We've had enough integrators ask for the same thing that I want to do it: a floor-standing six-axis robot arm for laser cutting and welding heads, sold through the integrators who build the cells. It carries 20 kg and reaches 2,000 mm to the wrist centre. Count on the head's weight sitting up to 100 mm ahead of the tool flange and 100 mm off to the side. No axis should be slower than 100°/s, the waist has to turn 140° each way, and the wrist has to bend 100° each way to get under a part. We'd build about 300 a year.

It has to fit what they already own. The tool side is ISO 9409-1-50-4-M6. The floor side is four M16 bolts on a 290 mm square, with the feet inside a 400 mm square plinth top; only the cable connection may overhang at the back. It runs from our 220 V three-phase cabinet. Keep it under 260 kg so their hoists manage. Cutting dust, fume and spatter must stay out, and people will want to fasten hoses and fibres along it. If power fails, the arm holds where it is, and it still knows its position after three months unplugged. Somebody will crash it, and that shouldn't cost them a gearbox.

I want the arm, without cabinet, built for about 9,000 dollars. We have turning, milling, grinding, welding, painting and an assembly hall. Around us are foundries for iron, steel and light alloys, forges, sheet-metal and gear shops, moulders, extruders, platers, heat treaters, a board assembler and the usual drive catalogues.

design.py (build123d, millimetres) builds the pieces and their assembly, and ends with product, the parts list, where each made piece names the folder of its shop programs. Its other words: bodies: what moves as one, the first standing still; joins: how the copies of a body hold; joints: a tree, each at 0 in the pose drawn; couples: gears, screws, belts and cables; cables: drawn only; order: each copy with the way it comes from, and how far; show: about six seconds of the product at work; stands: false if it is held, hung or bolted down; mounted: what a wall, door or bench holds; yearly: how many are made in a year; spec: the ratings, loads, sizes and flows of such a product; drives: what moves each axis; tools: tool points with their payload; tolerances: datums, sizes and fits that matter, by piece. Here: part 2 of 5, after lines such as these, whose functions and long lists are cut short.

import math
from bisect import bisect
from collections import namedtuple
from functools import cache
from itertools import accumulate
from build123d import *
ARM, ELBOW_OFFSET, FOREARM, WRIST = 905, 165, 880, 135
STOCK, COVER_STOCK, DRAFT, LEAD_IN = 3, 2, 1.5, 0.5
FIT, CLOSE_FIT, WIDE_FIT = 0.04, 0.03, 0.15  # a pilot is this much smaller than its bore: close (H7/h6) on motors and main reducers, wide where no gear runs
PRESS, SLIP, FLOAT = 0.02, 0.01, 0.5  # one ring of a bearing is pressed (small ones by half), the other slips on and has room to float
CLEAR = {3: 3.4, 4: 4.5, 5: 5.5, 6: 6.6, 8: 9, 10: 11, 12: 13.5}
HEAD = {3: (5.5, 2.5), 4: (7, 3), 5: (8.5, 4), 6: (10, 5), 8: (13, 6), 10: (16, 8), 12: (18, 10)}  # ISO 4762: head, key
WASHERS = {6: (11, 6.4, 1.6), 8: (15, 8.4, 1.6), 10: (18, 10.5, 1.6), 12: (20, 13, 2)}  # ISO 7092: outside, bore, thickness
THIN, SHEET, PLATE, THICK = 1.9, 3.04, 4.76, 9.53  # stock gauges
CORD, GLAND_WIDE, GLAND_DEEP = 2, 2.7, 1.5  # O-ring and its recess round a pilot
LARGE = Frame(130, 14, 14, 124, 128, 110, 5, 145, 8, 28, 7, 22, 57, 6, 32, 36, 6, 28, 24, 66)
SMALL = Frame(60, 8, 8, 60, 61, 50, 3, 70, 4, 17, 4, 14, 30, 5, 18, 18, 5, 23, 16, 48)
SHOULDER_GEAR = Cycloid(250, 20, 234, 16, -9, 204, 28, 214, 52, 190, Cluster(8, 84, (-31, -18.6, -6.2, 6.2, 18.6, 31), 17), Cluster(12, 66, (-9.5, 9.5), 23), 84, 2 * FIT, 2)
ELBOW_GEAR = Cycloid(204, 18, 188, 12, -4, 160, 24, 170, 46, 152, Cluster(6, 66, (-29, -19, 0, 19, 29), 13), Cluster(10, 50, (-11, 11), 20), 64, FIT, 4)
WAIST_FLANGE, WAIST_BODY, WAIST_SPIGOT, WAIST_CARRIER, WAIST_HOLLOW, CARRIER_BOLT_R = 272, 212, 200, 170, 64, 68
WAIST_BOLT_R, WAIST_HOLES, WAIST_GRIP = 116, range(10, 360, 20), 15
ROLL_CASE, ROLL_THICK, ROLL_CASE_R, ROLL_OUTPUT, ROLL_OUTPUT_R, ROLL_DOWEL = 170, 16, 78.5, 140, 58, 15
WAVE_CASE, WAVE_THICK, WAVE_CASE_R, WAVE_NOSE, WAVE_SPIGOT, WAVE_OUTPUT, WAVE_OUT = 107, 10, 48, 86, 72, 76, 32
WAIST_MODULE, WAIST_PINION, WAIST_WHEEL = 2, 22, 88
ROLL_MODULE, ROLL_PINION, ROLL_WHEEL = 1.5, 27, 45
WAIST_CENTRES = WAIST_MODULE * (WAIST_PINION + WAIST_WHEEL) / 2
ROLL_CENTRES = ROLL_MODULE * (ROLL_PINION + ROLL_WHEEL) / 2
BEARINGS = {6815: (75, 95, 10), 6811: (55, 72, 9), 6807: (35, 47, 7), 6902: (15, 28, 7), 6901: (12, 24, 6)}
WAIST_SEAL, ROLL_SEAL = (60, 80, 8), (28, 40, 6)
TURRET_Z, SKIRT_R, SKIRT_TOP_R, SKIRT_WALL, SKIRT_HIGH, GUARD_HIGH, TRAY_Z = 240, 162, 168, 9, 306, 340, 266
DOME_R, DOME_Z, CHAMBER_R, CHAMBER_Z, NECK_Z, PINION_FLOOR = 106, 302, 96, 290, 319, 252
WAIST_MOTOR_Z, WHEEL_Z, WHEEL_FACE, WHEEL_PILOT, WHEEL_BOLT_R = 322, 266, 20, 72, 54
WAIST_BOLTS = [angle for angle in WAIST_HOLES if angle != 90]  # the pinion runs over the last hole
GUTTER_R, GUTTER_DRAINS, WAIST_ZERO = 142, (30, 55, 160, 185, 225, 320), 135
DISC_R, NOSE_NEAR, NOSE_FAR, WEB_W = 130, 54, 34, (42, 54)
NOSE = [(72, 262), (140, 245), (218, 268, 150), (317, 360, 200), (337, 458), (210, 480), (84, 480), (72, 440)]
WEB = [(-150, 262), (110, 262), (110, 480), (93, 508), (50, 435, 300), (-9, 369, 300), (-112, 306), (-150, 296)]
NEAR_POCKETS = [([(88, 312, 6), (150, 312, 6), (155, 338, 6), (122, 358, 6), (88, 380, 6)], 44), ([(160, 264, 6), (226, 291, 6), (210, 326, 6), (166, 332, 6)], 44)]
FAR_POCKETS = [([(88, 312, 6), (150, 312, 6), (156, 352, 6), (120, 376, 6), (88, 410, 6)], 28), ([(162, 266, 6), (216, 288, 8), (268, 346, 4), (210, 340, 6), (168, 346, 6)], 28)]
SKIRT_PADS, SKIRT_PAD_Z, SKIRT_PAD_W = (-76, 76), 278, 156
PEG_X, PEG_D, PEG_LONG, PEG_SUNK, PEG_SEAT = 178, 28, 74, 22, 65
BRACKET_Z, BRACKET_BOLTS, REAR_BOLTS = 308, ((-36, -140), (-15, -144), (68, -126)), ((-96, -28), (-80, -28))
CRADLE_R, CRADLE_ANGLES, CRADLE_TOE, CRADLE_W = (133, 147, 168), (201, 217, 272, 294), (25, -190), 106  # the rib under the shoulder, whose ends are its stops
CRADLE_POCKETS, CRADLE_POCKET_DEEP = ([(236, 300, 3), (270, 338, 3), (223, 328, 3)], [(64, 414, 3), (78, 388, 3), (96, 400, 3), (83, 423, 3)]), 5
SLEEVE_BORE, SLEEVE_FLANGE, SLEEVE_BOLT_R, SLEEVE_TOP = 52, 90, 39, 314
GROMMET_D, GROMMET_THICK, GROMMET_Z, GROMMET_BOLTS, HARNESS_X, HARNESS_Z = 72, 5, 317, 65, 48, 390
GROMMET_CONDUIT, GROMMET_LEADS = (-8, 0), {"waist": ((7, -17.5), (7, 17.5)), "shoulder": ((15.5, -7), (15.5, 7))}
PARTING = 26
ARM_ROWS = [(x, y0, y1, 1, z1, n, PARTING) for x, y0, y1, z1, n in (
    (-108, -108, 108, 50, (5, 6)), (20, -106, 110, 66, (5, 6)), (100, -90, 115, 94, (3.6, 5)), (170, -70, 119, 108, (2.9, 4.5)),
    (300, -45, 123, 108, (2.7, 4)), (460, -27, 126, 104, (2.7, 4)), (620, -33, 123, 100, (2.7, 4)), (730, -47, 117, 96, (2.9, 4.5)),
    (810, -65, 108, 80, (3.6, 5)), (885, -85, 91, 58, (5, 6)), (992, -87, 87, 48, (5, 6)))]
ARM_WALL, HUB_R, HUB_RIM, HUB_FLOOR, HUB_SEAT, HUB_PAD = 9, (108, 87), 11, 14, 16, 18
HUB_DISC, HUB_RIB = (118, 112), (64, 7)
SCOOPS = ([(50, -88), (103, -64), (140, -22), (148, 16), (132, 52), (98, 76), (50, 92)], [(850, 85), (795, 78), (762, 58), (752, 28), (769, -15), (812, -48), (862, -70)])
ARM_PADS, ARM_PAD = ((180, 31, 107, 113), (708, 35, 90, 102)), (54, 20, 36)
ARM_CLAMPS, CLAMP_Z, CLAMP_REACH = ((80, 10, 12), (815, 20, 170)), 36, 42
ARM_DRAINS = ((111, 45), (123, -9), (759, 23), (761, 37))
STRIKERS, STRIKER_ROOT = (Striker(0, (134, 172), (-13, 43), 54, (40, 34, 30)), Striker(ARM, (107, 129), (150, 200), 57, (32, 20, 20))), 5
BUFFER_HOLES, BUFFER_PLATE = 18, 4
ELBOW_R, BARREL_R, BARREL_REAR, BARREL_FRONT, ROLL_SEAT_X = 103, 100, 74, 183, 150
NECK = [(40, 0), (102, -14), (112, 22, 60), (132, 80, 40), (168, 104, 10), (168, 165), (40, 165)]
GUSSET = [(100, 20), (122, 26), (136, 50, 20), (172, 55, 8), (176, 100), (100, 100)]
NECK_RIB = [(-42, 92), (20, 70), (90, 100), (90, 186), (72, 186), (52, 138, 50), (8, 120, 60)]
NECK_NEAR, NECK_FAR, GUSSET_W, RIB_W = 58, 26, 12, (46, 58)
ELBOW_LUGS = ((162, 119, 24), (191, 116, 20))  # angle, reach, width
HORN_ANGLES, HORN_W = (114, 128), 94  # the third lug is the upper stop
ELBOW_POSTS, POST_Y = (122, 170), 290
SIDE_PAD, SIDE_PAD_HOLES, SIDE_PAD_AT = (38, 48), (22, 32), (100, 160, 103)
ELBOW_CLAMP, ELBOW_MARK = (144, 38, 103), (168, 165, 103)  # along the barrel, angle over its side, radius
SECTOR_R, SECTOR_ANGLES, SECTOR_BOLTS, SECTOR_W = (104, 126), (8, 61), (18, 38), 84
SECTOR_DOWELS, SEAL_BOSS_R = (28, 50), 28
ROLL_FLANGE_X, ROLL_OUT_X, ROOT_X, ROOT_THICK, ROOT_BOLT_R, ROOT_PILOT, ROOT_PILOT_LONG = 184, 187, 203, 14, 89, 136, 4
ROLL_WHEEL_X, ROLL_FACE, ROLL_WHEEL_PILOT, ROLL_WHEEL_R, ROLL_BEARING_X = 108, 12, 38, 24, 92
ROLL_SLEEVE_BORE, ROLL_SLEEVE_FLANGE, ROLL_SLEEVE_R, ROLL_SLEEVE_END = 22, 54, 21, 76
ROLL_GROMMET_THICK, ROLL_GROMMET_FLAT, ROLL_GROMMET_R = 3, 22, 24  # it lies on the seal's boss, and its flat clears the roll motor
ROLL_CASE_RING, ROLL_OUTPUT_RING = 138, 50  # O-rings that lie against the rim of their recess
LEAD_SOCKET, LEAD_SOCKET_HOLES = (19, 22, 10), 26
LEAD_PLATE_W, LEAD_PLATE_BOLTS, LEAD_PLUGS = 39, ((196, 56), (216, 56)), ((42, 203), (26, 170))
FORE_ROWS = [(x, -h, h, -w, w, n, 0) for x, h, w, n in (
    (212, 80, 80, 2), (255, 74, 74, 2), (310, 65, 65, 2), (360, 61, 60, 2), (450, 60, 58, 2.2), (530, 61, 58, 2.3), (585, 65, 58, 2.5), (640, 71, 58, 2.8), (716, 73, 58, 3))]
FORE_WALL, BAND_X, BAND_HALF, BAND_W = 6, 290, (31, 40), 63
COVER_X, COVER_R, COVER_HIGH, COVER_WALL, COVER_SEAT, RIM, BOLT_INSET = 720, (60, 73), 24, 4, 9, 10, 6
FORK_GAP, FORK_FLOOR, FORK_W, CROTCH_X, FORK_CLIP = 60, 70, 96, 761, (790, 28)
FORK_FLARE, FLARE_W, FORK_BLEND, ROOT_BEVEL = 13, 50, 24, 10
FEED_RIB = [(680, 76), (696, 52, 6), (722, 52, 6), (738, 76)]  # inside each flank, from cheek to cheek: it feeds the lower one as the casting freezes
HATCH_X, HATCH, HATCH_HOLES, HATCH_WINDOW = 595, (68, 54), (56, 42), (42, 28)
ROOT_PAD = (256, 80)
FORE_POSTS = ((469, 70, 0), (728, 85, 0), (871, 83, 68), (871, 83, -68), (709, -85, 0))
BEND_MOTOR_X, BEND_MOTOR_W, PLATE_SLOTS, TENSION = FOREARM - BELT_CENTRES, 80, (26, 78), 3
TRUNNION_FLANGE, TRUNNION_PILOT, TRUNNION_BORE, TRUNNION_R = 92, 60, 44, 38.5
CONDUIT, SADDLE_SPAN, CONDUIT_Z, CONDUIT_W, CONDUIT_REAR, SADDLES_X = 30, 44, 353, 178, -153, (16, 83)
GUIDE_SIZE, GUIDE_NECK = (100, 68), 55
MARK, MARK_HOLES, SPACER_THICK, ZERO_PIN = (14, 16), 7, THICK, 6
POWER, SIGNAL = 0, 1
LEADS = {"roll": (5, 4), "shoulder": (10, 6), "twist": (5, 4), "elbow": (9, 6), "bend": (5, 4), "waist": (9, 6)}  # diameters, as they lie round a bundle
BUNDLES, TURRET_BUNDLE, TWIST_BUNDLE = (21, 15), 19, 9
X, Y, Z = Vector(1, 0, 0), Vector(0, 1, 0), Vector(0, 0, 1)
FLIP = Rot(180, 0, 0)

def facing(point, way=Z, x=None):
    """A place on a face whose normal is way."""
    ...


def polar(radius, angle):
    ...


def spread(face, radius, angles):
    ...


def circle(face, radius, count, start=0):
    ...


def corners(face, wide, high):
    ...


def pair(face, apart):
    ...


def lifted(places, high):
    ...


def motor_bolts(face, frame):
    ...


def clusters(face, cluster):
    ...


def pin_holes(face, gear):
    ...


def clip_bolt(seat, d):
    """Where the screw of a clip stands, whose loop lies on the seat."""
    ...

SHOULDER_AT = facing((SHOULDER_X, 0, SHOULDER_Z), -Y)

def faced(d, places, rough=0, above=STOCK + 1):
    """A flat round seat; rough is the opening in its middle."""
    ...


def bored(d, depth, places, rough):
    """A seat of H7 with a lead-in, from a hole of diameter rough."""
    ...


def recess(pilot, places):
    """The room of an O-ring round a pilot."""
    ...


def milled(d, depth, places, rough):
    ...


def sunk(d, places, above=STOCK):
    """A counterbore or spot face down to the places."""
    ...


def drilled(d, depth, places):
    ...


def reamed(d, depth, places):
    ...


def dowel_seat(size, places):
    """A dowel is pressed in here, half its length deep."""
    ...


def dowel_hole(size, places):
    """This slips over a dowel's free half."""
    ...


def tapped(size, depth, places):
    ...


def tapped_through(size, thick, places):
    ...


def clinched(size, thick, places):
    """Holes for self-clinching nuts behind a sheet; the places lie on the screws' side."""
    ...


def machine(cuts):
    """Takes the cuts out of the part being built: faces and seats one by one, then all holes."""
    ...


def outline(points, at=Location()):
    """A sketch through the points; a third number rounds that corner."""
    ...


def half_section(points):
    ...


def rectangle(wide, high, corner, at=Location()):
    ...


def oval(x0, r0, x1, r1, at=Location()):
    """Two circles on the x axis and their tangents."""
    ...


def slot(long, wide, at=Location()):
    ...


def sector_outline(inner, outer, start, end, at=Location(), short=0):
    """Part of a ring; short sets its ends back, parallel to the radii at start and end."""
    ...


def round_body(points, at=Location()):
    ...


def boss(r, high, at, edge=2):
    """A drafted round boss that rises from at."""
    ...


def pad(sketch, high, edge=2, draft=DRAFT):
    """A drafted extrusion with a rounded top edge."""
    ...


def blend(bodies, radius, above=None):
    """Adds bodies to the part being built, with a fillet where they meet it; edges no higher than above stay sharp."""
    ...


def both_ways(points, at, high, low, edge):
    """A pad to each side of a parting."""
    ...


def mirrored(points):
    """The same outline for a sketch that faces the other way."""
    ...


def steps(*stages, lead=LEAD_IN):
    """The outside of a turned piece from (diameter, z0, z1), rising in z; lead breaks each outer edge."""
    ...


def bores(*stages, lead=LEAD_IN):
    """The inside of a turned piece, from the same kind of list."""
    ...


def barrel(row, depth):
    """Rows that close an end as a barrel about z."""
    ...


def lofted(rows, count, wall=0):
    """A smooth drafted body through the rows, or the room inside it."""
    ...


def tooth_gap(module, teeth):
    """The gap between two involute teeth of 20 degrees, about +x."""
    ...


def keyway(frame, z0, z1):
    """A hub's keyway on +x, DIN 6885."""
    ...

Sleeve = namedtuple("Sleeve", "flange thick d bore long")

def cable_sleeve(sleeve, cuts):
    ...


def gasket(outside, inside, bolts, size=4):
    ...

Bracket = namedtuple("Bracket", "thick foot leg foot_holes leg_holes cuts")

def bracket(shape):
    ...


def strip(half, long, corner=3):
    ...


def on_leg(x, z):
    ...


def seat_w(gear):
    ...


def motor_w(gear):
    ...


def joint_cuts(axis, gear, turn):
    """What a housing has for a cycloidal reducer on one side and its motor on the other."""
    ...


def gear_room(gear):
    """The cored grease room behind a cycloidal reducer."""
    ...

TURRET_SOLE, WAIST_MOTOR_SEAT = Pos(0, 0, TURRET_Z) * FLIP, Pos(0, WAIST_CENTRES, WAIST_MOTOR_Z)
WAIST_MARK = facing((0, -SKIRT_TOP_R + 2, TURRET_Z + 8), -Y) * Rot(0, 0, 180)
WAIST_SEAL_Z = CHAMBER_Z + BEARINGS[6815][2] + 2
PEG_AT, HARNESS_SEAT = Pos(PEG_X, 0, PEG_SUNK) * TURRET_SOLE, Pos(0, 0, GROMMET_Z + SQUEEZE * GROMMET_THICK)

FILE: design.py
TURRET_CUTS = {
    "sole": faced(2 * (PEG_X + 30), [TURRET_SOLE], WAIST_SPIGOT - 2 * STOCK),
    "case recess": recess(WAIST_SPIGOT, [TURRET_SOLE]),
    "case bore": bored(WAIST_SPIGOT, 16, lifted([TURRET_SOLE], -GLAND_DEEP), 2 * CHAMBER_R),
    "bearing seat": bored(BEARINGS[6815][1] + SLIP, BEARINGS[6815][2] + FLOAT, [Pos(0, 0, CHAMBER_Z) * FLIP], 56),
    "bearing relief": milled(BEARINGS[6815][1] - 7, 2, [Pos(0, 0, WAIST_SEAL_Z - 2) * FLIP], 56),
    "seal seat": bored(WAIST_SEAL[1], WAIST_SEAL[2], [Pos(0, 0, WAIST_SEAL_Z) * FLIP], 56),
    "sleeve way": milled(WAIST_SEAL[0] + 3, 10, [Pos(0, 0, WAIST_SEAL_Z + WAIST_SEAL[2]) * FLIP], 56),
    "case bolts": tapped(10, 18, spread(TURRET_SOLE, WAIST_BOLT_R, [-angle for angle in WAIST_BOLTS])),
    "case dowel": dowel_seat(8, spread(TURRET_SOLE, WAIST_BOLT_R, [0])),
    "drains": drilled(CLEAR[6], TRAY_Z - TURRET_Z + 1, spread(TURRET_SOLE, GUTTER_R, [-angle for angle in GUTTER_DRAINS])),
    "zero hole": reamed(ZERO_PIN, TRAY_Z - TURRET_Z + 1, spread(TURRET_SOLE, GUTTER_R, [-WAIST_ZERO])),
    "grommet seat": milled(GROMMET_D + 0.5, NECK_Z - GROMMET_Z, [Pos(0, 0, NECK_Z)], WAIST_SEAL[0] + 3),
    "harness seats": sunk(16, corners(HARNESS_SEAT, GROMMET_BOLTS, GROMMET_BOLTS)),
    "harness bolts": tapped(4, 9, corners(HARNESS_SEAT, GROMMET_BOLTS, GROMMET_BOLTS)),
    "peg seat": bored(PEG_D, PEG_SUNK, lifted([PEG_AT], PEG_SUNK), 0),
    "peg bolt": tapped(12, 21, [PEG_AT]),
    "waist motor face": faced(176, [WAIST_MOTOR_SEAT], LARGE.pilot - 2 * STOCK, GUARD_HIGH - WAIST_MOTOR_Z + 1),
    "waist motor recess": recess(LARGE.pilot, [WAIST_MOTOR_SEAT]),
    "waist motor bore": bored(LARGE.pilot, 5, lifted([WAIST_MOTOR_SEAT], -GLAND_DEEP), LARGE.pilot - 2 * STOCK),
    "waist motor bolts": tapped(8, 15, motor_bolts(WAIST_MOTOR_SEAT, LARGE)),
    "guide seats": sunk(38, [Pos(*p, BRACKET_Z) for p in BRACKET_BOLTS]),
    "rear guide seats": sunk(24, [Pos(*p, BRACKET_Z) for p in REAR_BOLTS]),
    "guide bolts": tapped(8, 16, [Pos(*p, BRACKET_Z) for p in BRACKET_BOLTS]),
    "rear guide bolts": tapped(5, 11, [Pos(*p, BRACKET_Z) for p in REAR_BOLTS]),
    "waist plug seat": sunk(18, [Pos(-74, 24, DOME_Z - 1)]),
    "waist plug": tapped(10, 15, [Pos(-74, 24, DOME_Z - 1)]),
    **joint_cuts(SHOULDER_AT, SHOULDER_GEAR, 0),
    "pad bolts": tapped(6, 9, [p for x in SKIRT_PADS for p in pair(facing((x, -SKIRT_PAD_W, SKIRT_PAD_Z), -Y, Z), 33)]),
    "mark bolts": tapped(3, 7, pair(WAIST_MARK, MARK_HOLES)),
}


def cradle_outline(at):
    (inner, band, outer), (rear, heel, instep, front) = CRADLE_R, CRADLE_ANGLES
    with BuildSketch() as sketch:
        with BuildLine():
            CenterArc((0, 0), inner, rear, front - rear)
            Polyline(polar(inner, front), polar(outer, front), CRADLE_TOE, polar(band, instep))
            CenterArc((0, 0), band, instep, heel - instep)
            Polyline(polar(band, heel), polar(outer, heel), polar(outer, rear), polar(inner, rear))
        make_face()
        fillet(sketch.vertices(), 4)
    return sketch.sketch.moved(at)


@cache
def turret_casting():
    low, side, seat, back = TURRET_Z - STOCK, facing((0, 0, 0), -Y), seat_w(SHOULDER_GEAR) + STOCK, motor_w(SHOULDER_GEAR) - STOCK
    with BuildPart() as part:
        # skirt, tray and gear dome; the skirt rises to a guard at the rear
        revolve(half_section([(0, low), (SKIRT_R, low), (SKIRT_TOP_R, SKIRT_HIGH + 4), (SKIRT_TOP_R, GUARD_HIGH), (SKIRT_TOP_R - SKIRT_WALL, GUARD_HIGH), (SKIRT_R - SKIRT_WALL + 1, TRAY_Z, 5),
                              (DOME_R + 1, TRAY_Z, 3), (DOME_R, DOME_Z, 8), (60, DOME_Z, 4), (54, NECK_Z, 4), (0, NECK_Z)]), Axis.Z)
        extrude(outline([(-200, SKIRT_HIGH), (-100, SKIRT_HIGH), (200, GUARD_HIGH + 4), (-200, GUARD_HIGH + 4)], facing((-200, 0, 0), X)), 122, mode=Mode.SUBTRACT)
        add(Solid.make_box(300, 400, 50, Plane((-78, -200, SKIRT_HIGH))) - Solid.make_cylinder(DOME_R, 400), mode=Mode.SUBTRACT)
        blend([pad(slot(54, 19, facing((x, -SKIRT_PAD_W + 18, SKIRT_PAD_Z), -Y, Z)), 18) for x in SKIRT_PADS], 1.5)
        blend(both_ways(NOSE, side, NOSE_NEAR, NOSE_FAR, 3), 3)
        # tower of the waist motor
        add(round_body([(0, TRAY_Z - 4), (38, TRAY_Z - 4), (40, 290, 10), (64, WAIST_MOTOR_Z - 14, 4), (64, WAIST_MOTOR_Z + STOCK), (0, WAIST_MOTOR_Z + STOCK)], Pos(0, WAIST_CENTRES)))
        add([round_body([(0, -34), (13, -24, 4), (13, STOCK), (0, STOCK)], place) for place in motor_bolts(WAIST_MOTOR_SEAT, LARGE)])
        # the nose's pockets, side web and shoulder disc
        add([pad(outline(points, side * Pos(0, 0, -NOSE_FAR - 1)), deep + 1, 2, 2) for points, deep in FAR_POCKETS], mode=Mode.SUBTRACT)
        add(pad(outline(WEB, side * Pos(0, 0, WEB_W[0])), WEB_W[1] - WEB_W[0] + 2, 5))
        add([pad(outline(mirrored(points), side * Pos(0, 0, NOSE_NEAR + 3) * FLIP), deep + 3, 2, 2) for points, deep in NEAR_POCKETS], mode=Mode.SUBTRACT)
        add(round_body([(0, back), (96, back), (DISC_R - 1, back + 22, 14), (DISC_R + 1.5, 0), (DISC_R, seat), (0, seat)], SHOULDER_AT))
        # the cradle
        add(pad(cradle_outline(SHOULDER_AT * Pos(0, 0, NOSE_NEAR - 6)), CRADLE_W - NOSE_NEAR + 6, 1.5, 1))
        add([pad(outline(mirrored(points), side * Pos(0, 0, CRADLE_W + 1) * FLIP), CRADLE_POCKET_DEEP + 1, 2, 2) for points in CRADLE_POCKETS], mode=Mode.SUBTRACT)
        # bosses and pads
        add([boss(6, 8, place * Pos(0, 0, -6), 1) for place in TURRET_CUTS["harness bolts"].places])
        add(round_body([(0, low), (23, low), (23, 288, 5), (0, 296)], Pos(PEG_X, 0)))
        add(pad(rectangle(20, 14, 3, WAIST_MARK * Pos(0, 0, -8)), 8, 1))
        add([pad(rectangle(26, 26, 8, Pos(x, y, TRAY_Z - 2) * Rot(0, 0, math.degrees(math.atan2(y, x))) * Pos(147 - math.hypot(x, y), 0)), BRACKET_Z + 4 - TRAY_Z, 1, 1) for x, y in BRACKET_BOLTS])
        add(pad(slot(32, 16, Pos((REAR_BOLTS[0][0] + REAR_BOLTS[1][0]) / 2, REAR_BOLTS[0][1], CHAMBER_Z)), BRACKET_Z + 2 - CHAMBER_Z, 1))
        # gear rooms
        revolve(half_section([(0, low), (CHAMBER_R, low), (CHAMBER_R, CHAMBER_Z, 2), (28, CHAMBER_Z), (28, NECK_Z), (0, NECK_Z)]), Axis.Z, mode=Mode.SUBTRACT)
        add(round_body([(0, PINION_FLOOR), (28, PINION_FLOOR, 4), (29, 296, 10), (LARGE.pilot / 2 - STOCK, WAIST_MOTOR_Z - 9, 3), (LARGE.pilot / 2 - STOCK, GUARD_HIGH), (0, GUARD_HIGH)], Pos(0, WAIST_CENTRES)), mode=Mode.SUBTRACT)
        add(round_body(gear_room(SHOULDER_GEAR), SHOULDER_AT), mode=Mode.SUBTRACT)
    return part.part


@cache
def make_turret():
    with BuildPart() as part:
        add(turret_casting())
        machine(TURRET_CUTS)
    return part.part


# Gears: the blank with its bore, and where the teeth lie.
Gear = namedtuple("Gear", "module teeth z0 z1 outside inside")


def tip_d(module, teeth):
    return module * (teeth + 2)


def pinion(module, teeth, frame, hub, z0, z1):
    """A pinion in its motor's frame."""
    return Gear(module, teeth, z0, z1, ((hub, frame.shoulder, z0), (tip_d(module, teeth), z0, z1)), ((frame.shaft, frame.shoulder, z1),))


def wheel(module, teeth, face, pilot, bore, bearing):
    """A centre gear that stands on z = 0, with a journal for its bearing."""
    d, _, wide = BEARINGS[bearing]
    return Gear(module, teeth, 0, face, ((tip_d(module, teeth), 0, face), (d + 3, face, face + 4), (d + PRESS, face + 4, face + 4 + wide)), ((pilot, 0, 4), (bore, 4, face + 4 + wide)))


WAIST_PINION_GEAR = pinion(WAIST_MODULE, WAIST_PINION, LARGE, 34, WAIST_MOTOR_Z - WHEEL_Z - WHEEL_FACE - 2, WAIST_MOTOR_Z - WHEEL_Z + 2)
WAIST_WHEEL_GEAR = wheel(WAIST_MODULE, WAIST_WHEEL, WHEEL_FACE, WHEEL_PILOT, WAIST_HOLLOW, 6815)
ROLL_PINION_GEAR = pinion(ROLL_MODULE, ROLL_PINION, SMALL, 26, ROLL_WHEEL_X - BARREL_REAR - ROLL_FACE - 1, ROLL_WHEEL_X - BARREL_REAR + 1)
ROLL_WHEEL_GEAR = wheel(ROLL_MODULE, ROLL_WHEEL, ROLL_FACE, ROLL_WHEEL_PILOT, 30, 6807)


def wheel_cuts(size, radius, face):
    heads = circle(Pos(0, 0, face - size - 0.5), radius, 6)
    return {"head seats": sunk(HEAD[size][0] + 1, heads, size + 1), "bolts": drilled(CLEAR[size], face, heads)}


WAIST_WHEEL_CUTS, ROLL_WHEEL_CUTS = wheel_cuts(6, WHEEL_BOLT_R, WHEEL_FACE), wheel_cuts(4, ROLL_WHEEL_R, ROLL_FACE)


def spur_gear(gear, cuts=None, frame=None):
    """A tooth stands on +x."""
    with BuildPart() as part:
        revolve(half_section(steps(*gear.outside) + bores(*gear.inside)), Axis.Z)
        with BuildSketch(Plane.XY.offset(gear.z0)), PolarLocations(0, gear.teeth, 180 / gear.teeth):
            add(tooth_gap(gear.module, gear.teeth))
        extrude(amount=gear.z1 - gear.z0, mode=Mode.SUBTRACT)
        if frame:
            add(keyway(frame, frame.shoulder, gear.z1), mode=Mode.SUBTRACT)
        machine(cuts or {})
    return part.part


@cache
def make_waist_pinion():
    return spur_gear(WAIST_PINION_GEAR, frame=LARGE)


@cache
def make_waist_wheel():
    return spur_gear(WAIST_WHEEL_GEAR, WAIST_WHEEL_CUTS)


@cache
def make_roll_pinion():
    return spur_gear(ROLL_PINION_GEAR, frame=SMALL)


@cache
def make_roll_wheel():
    return spur_gear(ROLL_WHEEL_GEAR, ROLL_WHEEL_CUTS)


def end_washer(d, size, thick):
    with BuildPart() as part:
        with BuildSketch():
            Circle(d / 2)
            Circle(CLEAR[size] / 2, mode=Mode.SUBTRACT)
        extrude(amount=thick)
    return part.part


@cache
def make_large_end_washer():
    return end_washer(32, LARGE.end, SHEET)


@cache
def make_small_end_washer():
    return end_washer(22, SMALL.end, THIN)


@cache
def make_pulley_washer():
    return end_washer(42, SMALL.end, THIN)


@cache
def make_stop_peg():
    with BuildPart() as part:
        revolve(half_section(steps((PEG_D - FIT, 0, PEG_LONG)) + bores((CLEAR[12], 0, PEG_SEAT), (20, PEG_SEAT, PEG_LONG))), Axis.Z)
    return part.part


GUIDE_AT = Pos(0, -CONDUIT_W + CONDUIT / 2, BRACKET_Z)
GUIDE_SADDLES = [on_leg(x, CONDUIT_Z - BRACKET_Z) * Rot(0, 0, 90) for x in SADDLES_X]
GUIDE_LOW = CONDUIT_Z - BRACKET_Z - GUIDE_SIZE[1] / 2
CONDUIT_GUIDE = Bracket(
    SHEET, [(0, 0), (GUIDE_NECK, 0), (GUIDE_NECK, 20, 3), (80, 20, 3), (80, 49, 3), (-48, 49, 3), (-48, 9, 3), (0, 9, 2)],
    [(0, 0), (GUIDE_NECK, 0), (GUIDE_NECK, GUIDE_LOW, 2), (GUIDE_SIZE[0], GUIDE_LOW, 5), (GUIDE_SIZE[0], GUIDE_LOW + GUIDE_SIZE[1], 5), (0, GUIDE_LOW + GUIDE_SIZE[1], 5)],
    [(x, y - GUIDE_AT.position.Y, CLEAR[8]) for x, y in BRACKET_BOLTS], [], {"saddle bolts": clinched(5, SHEET, [p for seat in GUIDE_SADDLES for p in pair(seat, SADDLE_SPAN)])})
REAR_GUIDE_AT = Pos(CONDUIT_REAR + CONDUIT / 2, REAR_BOLTS[0][1], BRACKET_Z) * Rot(0, 0, -90)
REAR_SADDLE = on_leg(0, CONDUIT_Z - BRACKET_Z) * Rot(0, 0, 90)
REAR_GUIDE = Bracket(SHEET, strip(10, 66), strip(10, CONDUIT_Z - BRACKET_Z + 30), [(0, x - REAR_GUIDE_AT.position.X, CLEAR[5]) for x, y in REAR_BOLTS], [],
                     {"saddle bolts": clinched(5, SHEET, pair(REAR_SADDLE, SADDLE_SPAN))})


@cache
def make_conduit_guide():
    return bracket(CONDUIT_GUIDE)


@cache
def make_rear_guide():
    return bracket(REAR_GUIDE)


# The harness bracket presses the grommet into the turret's neck, over the sleeve, and its leg holds the leads of waist and shoulder.
HARNESS_AT = HARNESS_SEAT * Pos(HARNESS_X, 0) * Rot(0, 0, 90)
HARNESS_CLIP, HARNESS_FOOT = facing((0, SHEET, HARNESS_Z - HARNESS_SEAT.position.Z), Y, -X), GROMMET_BOLTS / 2 + 7
HARNESS_BRACKET = Bracket(
    SHEET, [(-26, 0), (26, 0), (26, 9, 2), (HARNESS_FOOT, 9, 3), (HARNESS_FOOT, HARNESS_X + HARNESS_FOOT, 6), (-HARNESS_FOOT, HARNESS_X + HARNESS_FOOT, 6), (-HARNESS_FOOT, 9, 3), (-26, 9, 2)],
    strip(26, HARNESS_CLIP.position.Z + 9), [(0, HARNESS_X, SLEEVE_BORE + 2), *[(*tuple(p.position)[:2], CLEAR[4]) for p in corners(Pos(0, HARNESS_X), GROMMET_BOLTS, GROMMET_BOLTS)]], [],
    {"clip bolt": clinched(5, SHEET, [clip_bolt(HARNESS_CLIP, TURRET_BUNDLE)])})
GROMMET_HOLES, SLIT = [(GROMMET_CONDUIT, CONDUIT), *[hole for axis, points in GROMMET_LEADS.items() for hole in zip(points, LEADS[axis])]], 0.3


@cache
def make_harness_bracket():
    return bracket(HARNESS_BRACKET)


def grommet(outside, thick, holes):
    """Each hole grips its lead, and is slit to the rim so that a lead with plugs goes in; the squeeze shuts the slits."""
    with BuildPart() as part:
        with BuildSketch():
            add(outside)
            for (x, y), d in holes:
                with Locations(Pos(x, y) * Rot(0, 0, math.degrees(math.atan2(y, x)))):
                    Circle((d - SLIT) / 2, mode=Mode.SUBTRACT)
                    Rectangle(GROMMET_D / 2, SLIT, align=(Align.MIN, Align.CENTER), mode=Mode.SUBTRACT)
        extrude(amount=thick)
    return part.part


@cache
def make_waist_grommet():
    return grommet(Circle(GROMMET_D / 2), GROMMET_THICK, GROMMET_HOLES)


@cache
def make_zero_mark():
    half, tip = MARK[0] / 2, MARK[1]
    with BuildPart() as part:
        with BuildSketch():
            add(outline([(-half, -4.5, 1), (half, -4.5, 1), (half, 5, 1), (1, tip), (-1, tip), (-half, 5, 1)]))
            with Locations(*pair(Location(), MARK_HOLES)):
                Circle(CLEAR[3] / 2, mode=Mode.SUBTRACT)
        extrude(amount=THIN)
    return part.part


# ================================================================ lower arm
HUBS = (Location(), Pos(ARM, 0) * Rot(0, 0, -52))  # each turned so that its first screw cluster lies on +x
CLAMP_SEATS = [Pos(x, y, CLAMP_Z) * Rot(0, 0, angle) for x, y, angle in ARM_CLAMPS]
CLAMP_BOLTS = pair(Pos(CLAMP_REACH, 0) * Rot(0, 0, 90), 32)
ARM_PAD_SEATS = [Pos(x, y, z) * Rot(0, 0, angle) for x, y, angle, z in ARM_PADS]


def hub_plug(floor, gear):
    return spread(floor, gear.plug, [180 if gear is SHOULDER_GEAR else 60])


def hub_cuts(name, hub, gear):
    floor, under = hub * Pos(0, 0, HUB_SEAT), hub * Pos(0, 0, -3) * FLIP
    plug = hub_plug(floor, gear)
    return {
        f"{name} face": faced(gear.carrier + 24, [under]),
        f"{name} pilot": bored(gear.carrier, 3, [under], 0),
        f"{name} small seats": sunk(gear.small.seat, clusters(floor, gear.small)),
        f"{name} large seats": sunk(gear.large.seat, clusters(floor, gear.large)),
        f"{name} plug seat": sunk(18, plug),
        f"{name} small bolts": drilled(CLEAR[gear.small.size], HUB_PAD + 1, clusters(hub * FLIP, gear.small)),
        f"{name} large bolts": drilled(CLEAR[gear.large.size], HUB_PAD + 1, clusters(hub * FLIP, gear.large)),
        f"{name} plug": tapped_through(10, HUB_PAD, [place * Pos(0, 0, -HUB_SEAT) * FLIP for place in plug]),
        f"{name} dowel": dowel_seat(8, spread(hub * FLIP, gear.plug, [60])),
        f"{name} zero hole": reamed(ZERO_PIN, HUB_FLOOR + 1, [pin_holes(Pos(hub.position) * Rot(0, 0, -90), gear)[gear.zero] * FLIP]),
    }


def buffer_seats(striker):
    """On the two drafted ends of a striker."""
    high, wide, thick = striker.buffer
    return [Pos(striker.x, 0, STRIKER_ROOT) * Rot(0, 0, angle) * Pos(striker.radii[0] + wide / 2, -way * thick) * Rot(-way * DRAFT, 0, 0) * facing((0, 0, high / 2 + 2 - striker.deep), Y * way, Z)
            for way, angle in zip((-1, 1), striker.angles)]


ARM_CUTS = {
    **hub_cuts("shoulder", HUBS[0], SHOULDER_GEAR),
    **hub_cuts("elbow", HUBS[1], ELBOW_GEAR),
    "gate flat": faced(70, [facing((STOCK - HUB_R[0], 0, PARTING), -X)]),
    "drains": drilled(CLEAR[5], HUB_FLOOR + 1, [Pos(*point) * FLIP for point in ARM_DRAINS]),
    "buffer bolts": tapped(5, 14, [p for striker in STRIKERS for seat in buffer_seats(striker) for p in pair(seat, BUFFER_HOLES)]),
    "clamp seats": sunk(18, [seat * p for seat in CLAMP_SEATS for p in CLAMP_BOLTS]),
    "clamp bolts": tapped(5, 12, [seat * p for seat in CLAMP_SEATS for p in CLAMP_BOLTS]),
    "pad bolts": tapped(5, 8, [p for seat in ARM_PAD_SEATS for p in pair(seat, ARM_PAD[2])]),
}


def scoop(k, z):
    """The opening over a hub: round the hub's far side, and drawn out to a blunt, rounded end along the arm."""
    centre, r, way = Vector(HUBS[k].position), HUB_R[k] - HUB_RIM, (-1, 1)[k]
    start, end = centre + Y * way * r, centre - Y * way * r
    with BuildSketch(Plane.XY.offset(z)) as sketch:
        with BuildLine():
            Spline(start, *SCOOPS[k], end, tangents=(-X * way, X * way))
            ThreePointArc(end, centre + X * way * r, start)
        make_face()
    return sketch.sketch


def cluster_pads(hub, gear):
    """The raised, scalloped seats of a hub's three clusters of screws."""
    with BuildSketch() as sketch:
        for cluster in (gear.small, gear.large):
            with Locations(*spread(Location(), cluster.radius, cluster.angles)):
                Circle(WASHERS[cluster.size][0] / 2 + 11.5)
        offset(amount=-7)
    one = pad(sketch.sketch, HUB_PAD - HUB_FLOOR + 1, 0, 20)
    return [one.moved(hub * Rot(0, 0, third) * Pos(0, 0, HUB_FLOOR - 1)) for third in (0, 120, 240)]


@cache
def arm_body():
    rows = barrel(ARM_ROWS[0], HUB_R[0]) + ARM_ROWS[1:-1] + barrel(ARM_ROWS[-1], -HUB_R[1])[::-1]
    return lofted(rows, 56)


@cache
def arm_room():
    return lofted(ARM_ROWS[2:-2], 20, ARM_WALL)


@cache
def lower_arm_casting():
    with BuildPart() as part:
        add(arm_body())
        add([pad(rectangle(ARM_PAD[0] + 1, ARM_PAD[1] + 1, 3, seat * Pos(0, 0, -14)), 14, 1) for seat in ARM_PAD_SEATS])
        with BuildPart(mode=Mode.SUBTRACT):
            add(arm_room())
            add([boss(r, HUB_FLOOR, hub) for hub, r in zip(HUBS, HUB_DISC)], mode=Mode.SUBTRACT)
            add([pad(rectangle(*HUB_RIB, 2, seat * Pos(CLAMP_REACH, side * 36, -CLAMP_Z)), HUB_FLOOR - 1, 1) for seat in CLAMP_SEATS for side in (-1, 1)], mode=Mode.SUBTRACT)
        for k in (0, 1):
            with BuildPart(mode=Mode.SUBTRACT) as opening:
                loft([scoop(k, HUB_FLOOR), scoop(k, HUB_FLOOR + 120)], ruled=True)
                fillet(opening.faces().sort_by(Axis.Z)[0].edges(), 3)
        # hub discs with their seats, posts for the clamp plates, and the strikers
        for hub, gear in zip(HUBS, (SHOULDER_GEAR, ELBOW_GEAR)):
            add(boss(gear.carrier / 2 + 7, HUB_FLOOR + 3 + STOCK, hub * Pos(0, 0, HUB_FLOOR) * FLIP, 1))
            add([*cluster_pads(hub, gear), boss(11, HUB_PAD - 2, hub_plug(hub * Pos(0, 0, 2), gear)[0], 1)])
        add([boss(7, CLAMP_Z - 3, seat * p * Pos(0, 0, 5 - CLAMP_Z), 1) for seat in CLAMP_SEATS for p in CLAMP_BOLTS])
        for x, radii, (start, end), deep, buffer in STRIKERS:
            add(pad(sector_outline(*radii, -end, -start, Pos(x, 0, STRIKER_ROOT) * FLIP, buffer[2]), deep, 1))
    return part.part


@cache
def make_lower_arm():
    with BuildPart() as part:
        add(lower_arm_casting())
        machine(ARM_CUTS)
    return part.part


CLAMP_SADDLE = Pos(0, 0, SHEET) * Rot(0, 0, 90)
CLAMP_PLATE_CUTS = {"saddle bolts": clinched(5, SHEET, pair(CLAMP_SADDLE, SADDLE_SPAN))}


@cache
def make_clamp_plate():
    with BuildPart() as part:
        with BuildSketch():
            add(outline([(-9, -30, 6), (12, -30, 10), (CLAMP_REACH + 8, -22, 5), (CLAMP_REACH + 8, 22, 5), (12, 30, 10), (-9, 30, 6)]))
            with Locations(*CLAMP_BOLTS):
                Circle(CLEAR[5] / 2, mode=Mode.SUBTRACT)
        extrude(amount=SHEET)
        machine(CLAMP_PLATE_CUTS)
    return part.part


# ================================================================ elbow
ELBOW_MOTOR_TURN = -78


def roll_face(x, way=X):
    """A place on the roll axis, in the elbow's frame."""
    return facing((x, ELBOW_OFFSET, 0), way)


ROLL_MOTOR_SEAT = facing((BARREL_REAR, ELBOW_OFFSET + ROLL_CENTRES, 0), -X)
ROLL_SEAL_X = ROLL_BEARING_X - BEARINGS[6807][2] - 1
SECTOR_SEATS = spread(Pos(0, 0, SECTOR_W), sum(SECTOR_R) / 2, SECTOR_BOLTS)
LEAD_PLATE_SEATS = [facing((BARREL_REAR, y, w), -X) for y, w in LEAD_PLATE_BOLTS]
ELBOW_SADDLE = Pos(ELBOW_CLAMP[0], ELBOW_OFFSET) * Rot(-ELBOW_CLAMP[1], 0, 0) * Pos(0, 0, ELBOW_CLAMP[2])
END_SADDLE = Pos(ELBOW_CLAMP[0] + 2, ELBOW_OFFSET, -ELBOW_CLAMP[2]) * FLIP
ROLL_PLUG = facing((ROLL_BEARING_X + 9, ELBOW_OFFSET, -BARREL_R - 1), -Z)
ROLL_VENT = facing((BARREL_REAR + 7, ELBOW_OFFSET + 48, -54), -X)
ROLL_MARK = Pos(*ELBOW_MARK) * Rot(0, 0, -90)
ROLL_GROMMET_SEAT, ROLL_GROMMET_BOLTS = roll_face(BARREL_REAR, -X), spread(Location(), ROLL_GROMMET_R, (60, 180, 300))
ROLL_GROMMET_HOLES = [((3.5, 3.5), LEADS["bend"][POWER]), ((3.5, -3.5), LEADS["bend"][SIGNAL]), ((-3.5, -3.5), LEADS["twist"][POWER]), ((-3.5, 3.5), LEADS["twist"][SIGNAL])]
ELBOW_CUTS = {
    **joint_cuts(Location(), ELBOW_GEAR, ELBOW_MOTOR_TURN),
    "sector bolts": tapped(6, 14, SECTOR_SEATS),
    "sector dowels": dowel_seat(6, spread(Pos(0, 0, SECTOR_W), sum(SECTOR_R) / 2, SECTOR_DOWELS)),
    "clamp bolts": tapped(5, 13, pair(ELBOW_SADDLE, SADDLE_SPAN)),
    "end clamp bolts": tapped(5, 9, pair(END_SADDLE, SADDLE_SPAN)),
    "pad bolts": tapped(4, 8, corners(Pos(*SIDE_PAD_AT), *SIDE_PAD_HOLES)),
    "mark bolts": tapped(3, 7, pair(ROLL_MARK, MARK_HOLES)),
    "post bolts": tapped(6, 14, [facing((x, POST_Y, 0), Y) for x in ELBOW_POSTS]),
    "front face": faced(2 * BARREL_R + 4, [roll_face(BARREL_FRONT)], ROLL_CASE - 2 * STOCK, STOCK + 3),
    "roll case bore": bored(ROLL_CASE, BARREL_FRONT - ROLL_SEAT_X, [roll_face(BARREL_FRONT)], 134),
    "roll case recess": milled(ROLL_CASE_RING + 2 * CORD, GLAND_DEEP, [roll_face(ROLL_SEAT_X)], 134),
    "roll case bolts": tapped(6, 11, circle(roll_face(ROLL_SEAT_X), ROLL_CASE_R, 12, 15)),
    "roll case dowel": dowel_seat(6, spread(roll_face(ROLL_SEAT_X), ROLL_CASE_R, [0])),
    "roll bearing seat": bored(BEARINGS[6807][1] + SLIP, BEARINGS[6807][2] + FLOAT, [roll_face(ROLL_BEARING_X)], 24),
    "roll bearing relief": milled(BEARINGS[6807][1] - 4, 1, [roll_face(ROLL_SEAL_X + 1)], 24),
    "roll seal seat": bored(ROLL_SEAL[1], ROLL_SEAL[2], [roll_face(ROLL_SEAL_X)], 24),
    "roll sleeve way": milled(ROLL_SEAL[0] + 2, 8, [roll_face(ROLL_SEAL_X - ROLL_SEAL[2])], 24),
    "roll motor face": faced(90, [ROLL_MOTOR_SEAT], SMALL.pilot - 2 * STOCK),
    "seal boss face": faced(2 * SEAL_BOSS_R + 2, [roll_face(BARREL_REAR, -X)], ROLL_SEAL[0] + 2),
    "roll motor recess": recess(SMALL.pilot, [ROLL_MOTOR_SEAT]),
    "roll motor bore": bored(SMALL.pilot, ROLL_BEARING_X - BARREL_REAR, lifted([ROLL_MOTOR_SEAT], -GLAND_DEEP), SMALL.pilot - 2 * STOCK),
    "roll motor bolts": tapped(4, 10, motor_bolts(ROLL_MOTOR_SEAT, SMALL)),
    "lead plate seats": sunk(20, LEAD_PLATE_SEATS, STOCK + 1),
    "lead plate bolts": tapped(5, 10, LEAD_PLATE_SEATS),
    "roll grommet bolts": tapped(3, 7, [ROLL_GROMMET_SEAT * place for place in ROLL_GROMMET_BOLTS]),
    "roll plug seat": sunk(18, [ROLL_PLUG]),
    "roll plug": tapped_through(10, 18, [ROLL_PLUG]),
    "roll vent seat": sunk(18, [ROLL_VENT]),
    "roll vent": tapped_through(10, ROLL_BEARING_X - ROLL_VENT.position.X, [ROLL_VENT]),
}

@cache
def elbow_casting():
    seat, back, rear, front = seat_w(ELBOW_GEAR) + STOCK, motor_w(ELBOW_GEAR) - STOCK, BARREL_REAR + 5, BARREL_FRONT + STOCK
    with BuildPart() as part:
        # the neck flows into the barrel
        add(round_body([(0, 0), (BARREL_R - 3.5, 0), (BARREL_R, front), (0, front)], roll_face(0)))
        blend(both_ways(NECK, Location(), NECK_NEAR, NECK_FAR, 10), 25)
        split(bisect_by=Plane(roll_face(rear)))
        fillet(part.faces().sort_by(Axis.X)[0].edges(), 4)
        add([both_ways(GUSSET, Location(), GUSSET_W, GUSSET_W, 4), both_ways([(30, 60), (100, 60), (100, 122), (30, 90)], Location(), RIB_W[0] + 6, GUSSET_W, 4)])
        revolve(half_section([(0, back), (90, back), (ELBOW_R, back + 14, 10), (ELBOW_R + 1, 0), (ELBOW_R - 1.5, seat), (0, seat)]), Axis.Z)
        add(pad(outline(NECK_RIB, Pos(0, 0, RIB_W[0])), RIB_W[1] - RIB_W[0] + 2, 0))
        # the seat of the stop sector, and the horn
        radii = SECTOR_R[0] - 6, SECTOR_R[1] + 1.5
        add(pad(sector_outline(*radii, *SECTOR_ANGLES), SECTOR_W, 1, 1))
        add([pad(sector_outline(*radii, *HORN_ANGLES), HORN_W, 1, 1), pad(sector_outline(*radii, -HORN_ANGLES[1], -HORN_ANGLES[0], FLIP), 10, 1)])
        # lugs, posts and pads
        for angle, reach, wide in ELBOW_LUGS:
            add(both_ways([(reach - 40, -wide / 2), (reach, -wide / 2, 4), (reach, wide / 2, 4), (reach - 40, wide / 2)], Rot(0, 0, angle), 40, 10, 3))
        blend([round_body([(0, -40), (8, -40), (7.5, 0), (0, 0)], facing((x, POST_Y, 0), Y)) for x in ELBOW_POSTS], 4)
        blend(pad(rectangle(64, 36, 8, Pos(ELBOW_CLAMP[0], ELBOW_SADDLE.position.Y - 2, 44)), 60, 0).split(Plane(ELBOW_SADDLE), Keep.BOTTOM), 3)
        add(pad(rectangle(60, 18, 4, END_SADDLE * Pos(0, 0, -8)), 8, 1))
        add(pad(rectangle(*SIDE_PAD, 3, Pos(*SIDE_PAD_AT) * Pos(0, 0, -12)), 12, 1))
        add(pad(rectangle(20, 16, 3, ROLL_MARK * Pos(0, 0, -8)), 8, 1))
        add(pad(rectangle(68, 68, 10, ROLL_MOTOR_SEAT * Pos(0, 0, -6)), 6 + STOCK, 0))
        add([boss(8, 6 + STOCK, seat * Pos(0, 0, -6), 1) for seat in LEAD_PLATE_SEATS])
        add(boss(SEAL_BOSS_R, 6 + COVER_STOCK, roll_face(BARREL_REAR + 6, -X), 1))  # the shoulder behind the roll seal
        add(boss(11, 8, ROLL_PLUG * Pos(0, 0, -6), 1))
        # gear rooms
        add(round_body(gear_room(ELBOW_GEAR)), mode=Mode.SUBTRACT)
        add(round_body([(0, 60), (12, 60), (12, ROLL_BEARING_X), (84, ROLL_BEARING_X, 3), (84, 122, 8), (67, 134, 4), (67, ROLL_SEAT_X + STOCK), (ROLL_CASE / 2 - STOCK, ROLL_SEAT_X + STOCK),
                        (ROLL_CASE / 2 - STOCK, front), (0, front)], roll_face(0)), mode=Mode.SUBTRACT)
        add(Solid.make_cylinder(SMALL.pilot / 2 - STOCK, 30, Plane(ROLL_MOTOR_SEAT * Pos(0, 0, -24))), mode=Mode.SUBTRACT)
    return part.part


@cache
def make_elbow_housing():
    with BuildPart() as part:
        add(elbow_casting())
        machine(ELBOW_CUTS)
    return part.part


STOP_SECTOR_CUTS = {"bolts": drilled(CLEAR[6], THICK + 1, spread(Pos(0, 0, THICK), sum(SECTOR_R) / 2, SECTOR_BOLTS)),
                    "dowels": reamed(6, THICK + 1, spread(Pos(0, 0, THICK), sum(SECTOR_R) / 2, SECTOR_DOWELS))}


@cache
def make_stop_sector():
    with BuildPart() as part:
        extrude(sector_outline(*SECTOR_R, *SECTOR_ANGLES), THICK)
        machine(STOP_SECTOR_CUTS)
    return part.part


@cache
def make_saddle_plate():
    with BuildPart() as part:
        with BuildSketch():
            RectangleRounded(SADDLE_SPAN + 16, 28, 5)
            with Locations(*pair(Location(), SADDLE_SPAN)):
                Circle(CLEAR[5] / 2, mode=Mode.SUBTRACT)
        extrude(amount=SHEET)
    return part.part


LEAD_PLATE_AT = facing((BARREL_REAR, 0, LEAD_PLATE_W), -X, Y) * Rot(0, 0, 180)
LEAD_PLUG_SEATS = [facing((-y, THIN, BARREL_REAR - x), Y, Z) for x, y in LEAD_PLUGS]
LEAD_PLATE = Bracket(
    THIN, [(-226, 0), (-186, 0), (-186, 26, 3), (-226, 26, 3)], [(-226, 0), (-186, 0), (-186, 14, 3), (-132, 30, 3), (-124, 116, 3), (-146, 112, 3), (-156, 84, 5), (-190, 80, 5), (-214, 60, 5), (-214, 14, 3), (-226, 10, 3)],
    [(-y, w - LEAD_PLATE_W, CLEAR[5]) for y, w in LEAD_PLATE_BOLTS], [], {"plug bolts": clinched(3, THIN, [p for seat in LEAD_PLUG_SEATS for p in pair(seat, LEAD_SOCKET_HOLES)])})


@cache
def make_lead_plate():
    return bracket(LEAD_PLATE)


@cache
def roll_grommet_outline():
    with BuildSketch() as sketch:
        Circle(SEAL_BOSS_R)
        with Locations((ROLL_GROMMET_FLAT + SEAL_BOSS_R, 0)):
            Rectangle(2 * SEAL_BOSS_R, 2 * SEAL_BOSS_R, mode=Mode.SUBTRACT)
        with Locations(*ROLL_GROMMET_BOLTS):
            Circle(CLEAR[3] / 2, mode=Mode.SUBTRACT)
    return sketch.sketch


@cache
def make_roll_grommet():
    """It stands still behind the turning roll sleeve."""
    return grommet(roll_grommet_outline(), ROLL_GROMMET_THICK, ROLL_GROMMET_HOLES)


@cache
def make_grommet_plate():
    with BuildPart() as part:
        with BuildSketch():
            add(roll_grommet_outline())
            Circle(ROLL_SLEEVE_BORE / 2, mode=Mode.SUBTRACT)
        extrude(amount=THIN)
    return part.part


ROLL_FLANGE_FRONT = Pos(0, 0, ROOT_X + ROOT_PILOT_LONG)
ROLL_DOG = facing((BARREL_R - 1, 0, ROOT_X - 8), X, -Y)
ROOT_BOLTS = dict(radius=ROOT_BOLT_R, count=10, start=90)
ROLL_FLANGE_CUTS = {
    "mark flat": sunk(32, [ROLL_DOG]),
    "head seats": sunk(11, circle(ROLL_FLANGE_FRONT * Pos(0, 0, -7), ROLL_OUTPUT_R, 12), 8),
    "output bolts": drilled(CLEAR[6], 15, circle(ROLL_FLANGE_FRONT * Pos(0, 0, -7), ROLL_OUTPUT_R, 12)),
    "forearm bolts": tapped(6, 13, circle(Pos(0, 0, ROOT_X), **ROOT_BOLTS)),
    "output dowel": dowel_seat(6, spread(Pos(0, 0, ROLL_OUT_X) * FLIP, ROLL_OUTPUT_R, [-ROLL_DOWEL])),
    "forearm dowel": dowel_seat(6, spread(Pos(0, 0, ROOT_X), ROOT_BOLT_R, [180])),
    "sleeve bolts": tapped(4, 10, circle(ROLL_FLANGE_FRONT, ROLL_SLEEVE_R, 4, 45)),
    "mark bolts": tapped(3, 9, pair(ROLL_DOG, MARK_HOLES)),
}


@cache
def make_roll_flange():
    front = ROOT_X + ROOT_PILOT_LONG
    inside = bores((ROLL_OUTPUT, ROLL_FLANGE_X, ROLL_OUT_X), (ROLL_OUTPUT_RING + 2 * CORD, ROLL_OUT_X, ROLL_OUT_X + GLAND_DEEP), (ROLL_SEAL[0], ROLL_OUT_X + GLAND_DEEP, front - GLAND_DEEP),
                   (ROLL_SEAL[0] + 2 * GLAND_WIDE, front - GLAND_DEEP, front), lead=0.3)
    with BuildPart() as part:
        revolve(half_section(steps((2 * BARREL_R, ROLL_FLANGE_X, ROOT_X), (ROOT_PILOT - WIDE_FIT, ROOT_X, front)) + inside), Axis.Z)
        machine(ROLL_FLANGE_CUTS)
    return part.part


ROLL_SLEEVE = Sleeve(ROLL_SLEEVE_FLANGE, 4, ROLL_SEAL[0], ROLL_SLEEVE_BORE, ROOT_X + ROOT_PILOT_LONG - ROLL_SLEEVE_END)
ROLL_SLEEVE_CUTS = {"bolts": drilled(CLEAR[4], 5, circle(Pos(0, 0, -4) * FLIP, ROLL_SLEEVE_R, 4, 45))}


@cache
def make_roll_sleeve():
    return cable_sleeve(ROLL_SLEEVE, ROLL_SLEEVE_CUTS)


MARK_SPACER_CUTS = {"bolts": drilled(CLEAR[3], SPACER_THICK + 1, pair(Pos(0, 0, SPACER_THICK), MARK_HOLES))}


@cache
def make_mark_spacer():
    with BuildPart() as part:
        extrude(rectangle(MARK[0] + 2, 12, 2), SPACER_THICK)
        machine(MARK_SPACER_CUTS)
    return part.part


# ================================================================ forearm
SIDES = (Location(), FLIP)
ROOT_FACE = facing((ROOT_X, 0, 0), -X)
FORK_AXIS = Pos(FOREARM, 0)


def on_rim(x, side):
    """A place at x on the straight part of a cover's rim."""
    return Pos(x, side * (COVER_R[0] + (COVER_R[1] - COVER_R[0]) * (x - COVER_X + 5) / (FOREARM - COVER_X) - BOLT_INSET))


COVER_BOLTS = [*spread(Pos(COVER_X, 0), COVER_R[0] - BOLT_INSET, (122, -122)), on_rim(787, 1), on_rim(787, -1), *spread(FORK_AXIS, COVER_R[1] - BOLT_INSET, (85, -85, 0))]
COVER_JACKS = [on_rim(833, 1), on_rim(833, -1)]
HATCH_SEAT = Pos(HATCH_X, 0, BAND_W + 1)
BEND_MOTOR_SEAT = Pos(BEND_MOTOR_X, 0, BEND_MOTOR_W)
POST_SEATS = [facing(point, Y * math.copysign(1, point[1])) for point in FORE_POSTS]
WAVE_BOLTS = dict(radius=WAVE_CASE_R, count=10)
NEAR_FLOOR, FAR_FLOOR = (FORK_AXIS * side * Pos(0, 0, FORK_FLOOR) for side in SIDES)
FORK_CLIP_SEAT, BEND_ZERO_R = FLIP * Pos(*FORK_CLIP, FORK_FLOOR + 2) * Rot(0, 0, -90), TRUNNION_FLANGE / 2 + ZERO_PIN
FORE_CUTS = {
    "root face": faced(2 * BARREL_R + 4, [ROOT_FACE], ROOT_PILOT - 2 * STOCK),
    "root pilot": bored(ROOT_PILOT, ROOT_PILOT_LONG + 2, [ROOT_FACE], ROOT_PILOT - 2 * STOCK),
    "root bolts": drilled(CLEAR[6], ROOT_THICK + STOCK + 2, circle(ROOT_FACE, **ROOT_BOLTS)),
    "root dowel": dowel_hole(6, spread(ROOT_FACE, ROOT_BOLT_R, [180])),
    "reducer seat": faced(WAVE_CASE + 5, [NEAR_FLOOR], WAVE_NOSE - 2 * STOCK),
    "reducer bore": bored(WAVE_NOSE, FORK_FLOOR - FORK_GAP + 1, [NEAR_FLOOR], WAVE_NOSE - 2 * STOCK),
    "reducer bolts": tapped_through(5, FORK_FLOOR - FORK_GAP, circle(NEAR_FLOOR, **WAVE_BOLTS)),
    "reducer dowel": dowel_seat(4, spread(NEAR_FLOOR, WAVE_CASE_R, [-90])),
    "trunnion seat": faced(WAVE_CASE + 5, [FAR_FLOOR], TRUNNION_PILOT - 2 * STOCK),
    "trunnion bore": bored(TRUNNION_PILOT, FORK_FLOOR - FORK_GAP + 1, [FAR_FLOOR], TRUNNION_PILOT - 2 * STOCK),
    "trunnion bolts": tapped_through(5, FORK_FLOOR - FORK_GAP, circle(FAR_FLOOR, TRUNNION_R, 6)),
    "zero plug seat": sunk(10, spread(FAR_FLOOR, BEND_ZERO_R, [0])),
    "zero hole": reamed(ZERO_PIN, FORK_FLOOR - FORK_GAP + 1, spread(FAR_FLOOR, BEND_ZERO_R, [0])),
    "clip bolt": tapped_through(5, FORK_FLOOR + 2 - FORK_GAP, [clip_bolt(FORK_CLIP_SEAT, TWIST_BUNDLE)]),
    "motor plate seats": sunk(16, corners(BEND_MOTOR_SEAT, *PLATE_SLOTS)),
    "motor plate bolts": tapped(5, 12, corners(BEND_MOTOR_SEAT, *PLATE_SLOTS)),
    "hatch faces": faced(96, [side * HATCH_SEAT for side in SIDES]),
    "hatch bolts": tapped_through(4, FORE_WALL + 2, [p for side in SIDES for p in corners(side * HATCH_SEAT, *HATCH_HOLES)]),
    "cover bolts": tapped(4, 11, [side * p for side in SIDES for p in lifted(COVER_BOLTS, FORK_W)]),
    "pad bolts": tapped(5, 6, [p for side in SIDES for p in pair(side * Pos(ROOT_PAD[0], 0, ROOT_PAD[1]) * Rot(0, 0, 90), 40)]),
    "post bolts": tapped(5, 8, POST_SEATS),
}
BACK_FACE_D, BACK_FACE_WIDE = 166, 8  # the seat of the root's screw heads


def cover_outline(inset, at=Location()):
    return oval(COVER_X, COVER_R[0] - inset, FOREARM, COVER_R[1] - inset, at)


def band(inset, start, side):
    """The flat band along each side of the forearm, or the room under it."""
    rear, front = (half - inset for half in BAND_HALF)
    return pad(outline([(start, -rear), (COVER_X - 20, -front), (COVER_X - 20, front), (start, rear)], side), BAND_W - inset, 7, 2)


def fork_half():
    """From the cover's seat it swells toward the middle, most at its rear."""
    sections = []
    for w in [(FORK_W + STOCK) * k / 11 for k in range(12)]:
        grown = 0.5 + (FORK_W + STOCK - w) * math.tan(math.radians(2.5))
        flare = FORK_FLARE * math.sin(min(max(FORK_W - w, 0) / FLARE_W, 1) * math.pi / 2) ** 2
        sections.append(oval(COVER_X, COVER_R[0] + grown + flare, FOREARM, COVER_R[1] + grown, Pos(0, 0, w)).wire())
    return Solid.make_loft(sections)


@cache
def forearm_room():
    return lofted(FORE_ROWS[1:], 16, FORE_WALL)


@cache
def forearm_casting():
    root, front, heel = ROOT_X - STOCK, ROOT_X + ROOT_THICK + 2, BACK_FACE_D / 2 + 1
    with BuildPart() as part:
        add(lofted(FORE_ROWS, 20))
        split(bisect_by=Plane.XY)
        blend(fork_half(), FORK_BLEND, 0)
        mirror(about=Plane.XY)
        blend([pad(slot(56, 16, side * Pos(ROOT_PAD[0], 0, ROOT_PAD[1] - 14) * Rot(0, 0, 90)), 14, 1.5) for side in SIDES], 2)
        add(round_body([(0, root), (BARREL_R, root), (BARREL_R, front), (heel, front + 1), (heel - ROOT_BEVEL, front + ROOT_BEVEL), (0, front + ROOT_BEVEL)], facing((0, 0, 0), X)))
        add([band(0, BAND_X, side) for side in SIDES])
        # pads and posts
        add([pad(rectangle(*HATCH, 4, side * HATCH_SEAT * Pos(0, 0, -4)), 4 + STOCK, 0) for side in SIDES])
        add([round_body([(0, -14), (6.5, -14), (6, 0), (0, 0)], seat) for seat in POST_SEATS])
        # the fork's gap and the pockets under the covers
        extrude(rectangle(300, 2 * FORK_GAP, 8, facing((CROTCH_X + 150, 100, 0), -Y)), 200, mode=Mode.SUBTRACT)
        add([pad(cover_outline(RIM, side * Pos(0, 0, FORK_W + STOCK) * FLIP), FORK_W + STOCK - FORK_FLOOR - 2, 3) for side in SIDES], mode=Mode.SUBTRACT)
        add([boss(6.5, BEND_MOTOR_W + 2 - FORK_FLOOR, p * Pos(0, 0, FORK_FLOOR - BEND_MOTOR_W), 1) for p in corners(BEND_MOTOR_SEAT, *PLATE_SLOTS)])
        # the cored room, with its windows and bores
        with BuildPart(mode=Mode.SUBTRACT):
            add(forearm_room())
            extrude(outline([(690, -62, 10), (CROTCH_X - 5, -69, 6), (CROTCH_X - 5, 69, 6), (690, 62, 10)], Pos(0, 0, -FORK_GAP + 3)), 2 * FORK_GAP - 6)
            for side in SIDES:
                extrude(outline(FEED_RIB, side), FORK_GAP, both=True, mode=Mode.SUBTRACT)
        add(round_body([(0, root), (ROOT_PILOT / 2 - STOCK, root), (ROOT_PILOT / 2 - STOCK, ROOT_X + 8), (71, front + 6, 8), (66, FORE_ROWS[1][0] + 3), (0, FORE_ROWS[1][0] + 3)], facing((0, 0, 0), X)), mode=Mode.SUBTRACT)
        add([band(FORE_WALL + 1, BAND_X + 30, side) for side in SIDES], mode=Mode.SUBTRACT)
        extrude(rectangle(SMALL.square + 12, SMALL.square + 4, 8, Pos(BEND_MOTOR_X - 3, 0, -FORK_W)), 2 * FORK_W, mode=Mode.SUBTRACT)
        extrude(rectangle(*HATCH_WINDOW, 6, Pos(HATCH_X, 0, -FORK_W)), 2 * FORK_W, mode=Mode.SUBTRACT)
        for floor, d in ((NEAR_FLOOR, WAVE_NOSE), (FAR_FLOOR, TRUNNION_PILOT)):
            add(Solid.make_cylinder(d / 2 - STOCK, 20, Plane(floor * Pos(0, 0, -15))), mode=Mode.SUBTRACT)
    return part.part


@cache
def make_forearm():
    with BuildPart() as part:
        add(forearm_casting())
        add([Solid.make_box(400, 200, 10, Plane(side * Pos(COVER_X - 80, -100, FORK_W))) for side in SIDES], mode=Mode.SUBTRACT)
        add(round_body([(BACK_FACE_D / 2, 0), (BARREL_R + 5, 0), (BARREL_R + 5, BACK_FACE_WIDE), (BACK_FACE_D / 2, BACK_FACE_WIDE)], facing((ROOT_X + ROOT_THICK, 0, 0), X)), mode=Mode.SUBTRACT)
        machine(FORE_CUTS)
    return part.part


COVER_CUTS = {
    "head seats": sunk(8, lifted(COVER_BOLTS + COVER_JACKS, COVER_HIGH - COVER_SEAT), COVER_SEAT + 1),
    "bolts": drilled(CLEAR[4], COVER_HIGH, lifted(COVER_BOLTS, COVER_HIGH - COVER_SEAT)),
    "jacking holes": tapped_through(4, COVER_HIGH - COVER_SEAT, lifted(COVER_JACKS, COVER_HIGH - COVER_SEAT)),
}


@cache
def fork_cover_casting():
    low = Pos(0, 0, -COVER_STOCK)
    with BuildPart() as part:
        add(pad(cover_outline(0, low), COVER_HIGH + COVER_STOCK, 8))
        with BuildPart(mode=Mode.SUBTRACT):
            add(pad(cover_outline(COVER_WALL + 2, low), COVER_HIGH + COVER_STOCK - COVER_WALL, 3, 2))
            add([round_body([(0, -3), (5.5, -3), (6.5, COVER_HIGH), (0, COVER_HIGH)], p) for p in COVER_BOLTS + COVER_JACKS], mode=Mode.SUBTRACT)
    return part.part


@cache
def make_fork_cover():
    with BuildPart() as part:
        add(fork_cover_casting())
        split(bisect_by=Plane.XY)
        machine(COVER_CUTS)
    return part.part


@cache
def make_cover_gasket():
    return gasket(cover_outline(0), cover_outline(RIM), COVER_BOLTS)


@cache
def make_hatch_gasket():
    return gasket(rectangle(*HATCH, 4), rectangle(*HATCH_WINDOW, 6), corners(Location(), *HATCH_HOLES))


@cache
def make_hatch():
    with BuildPart() as part:
        with BuildSketch():
            RectangleRounded(*HATCH, 4)
            with GridLocations(*HATCH_HOLES, 2, 2):
                Circle(CLEAR[4] / 2, mode=Mode.SUBTRACT)
        extrude(amount=THIN)
    return part.part


MOTOR_PLATE_CUTS = {"pilot": bored(SMALL.pilot, PLATE + 1, [Pos(0, 0, PLATE)], SMALL.pilot - 1), "motor bolts": tapped_through(4, PLATE, motor_bolts(Pos(0, 0, PLATE), SMALL))}
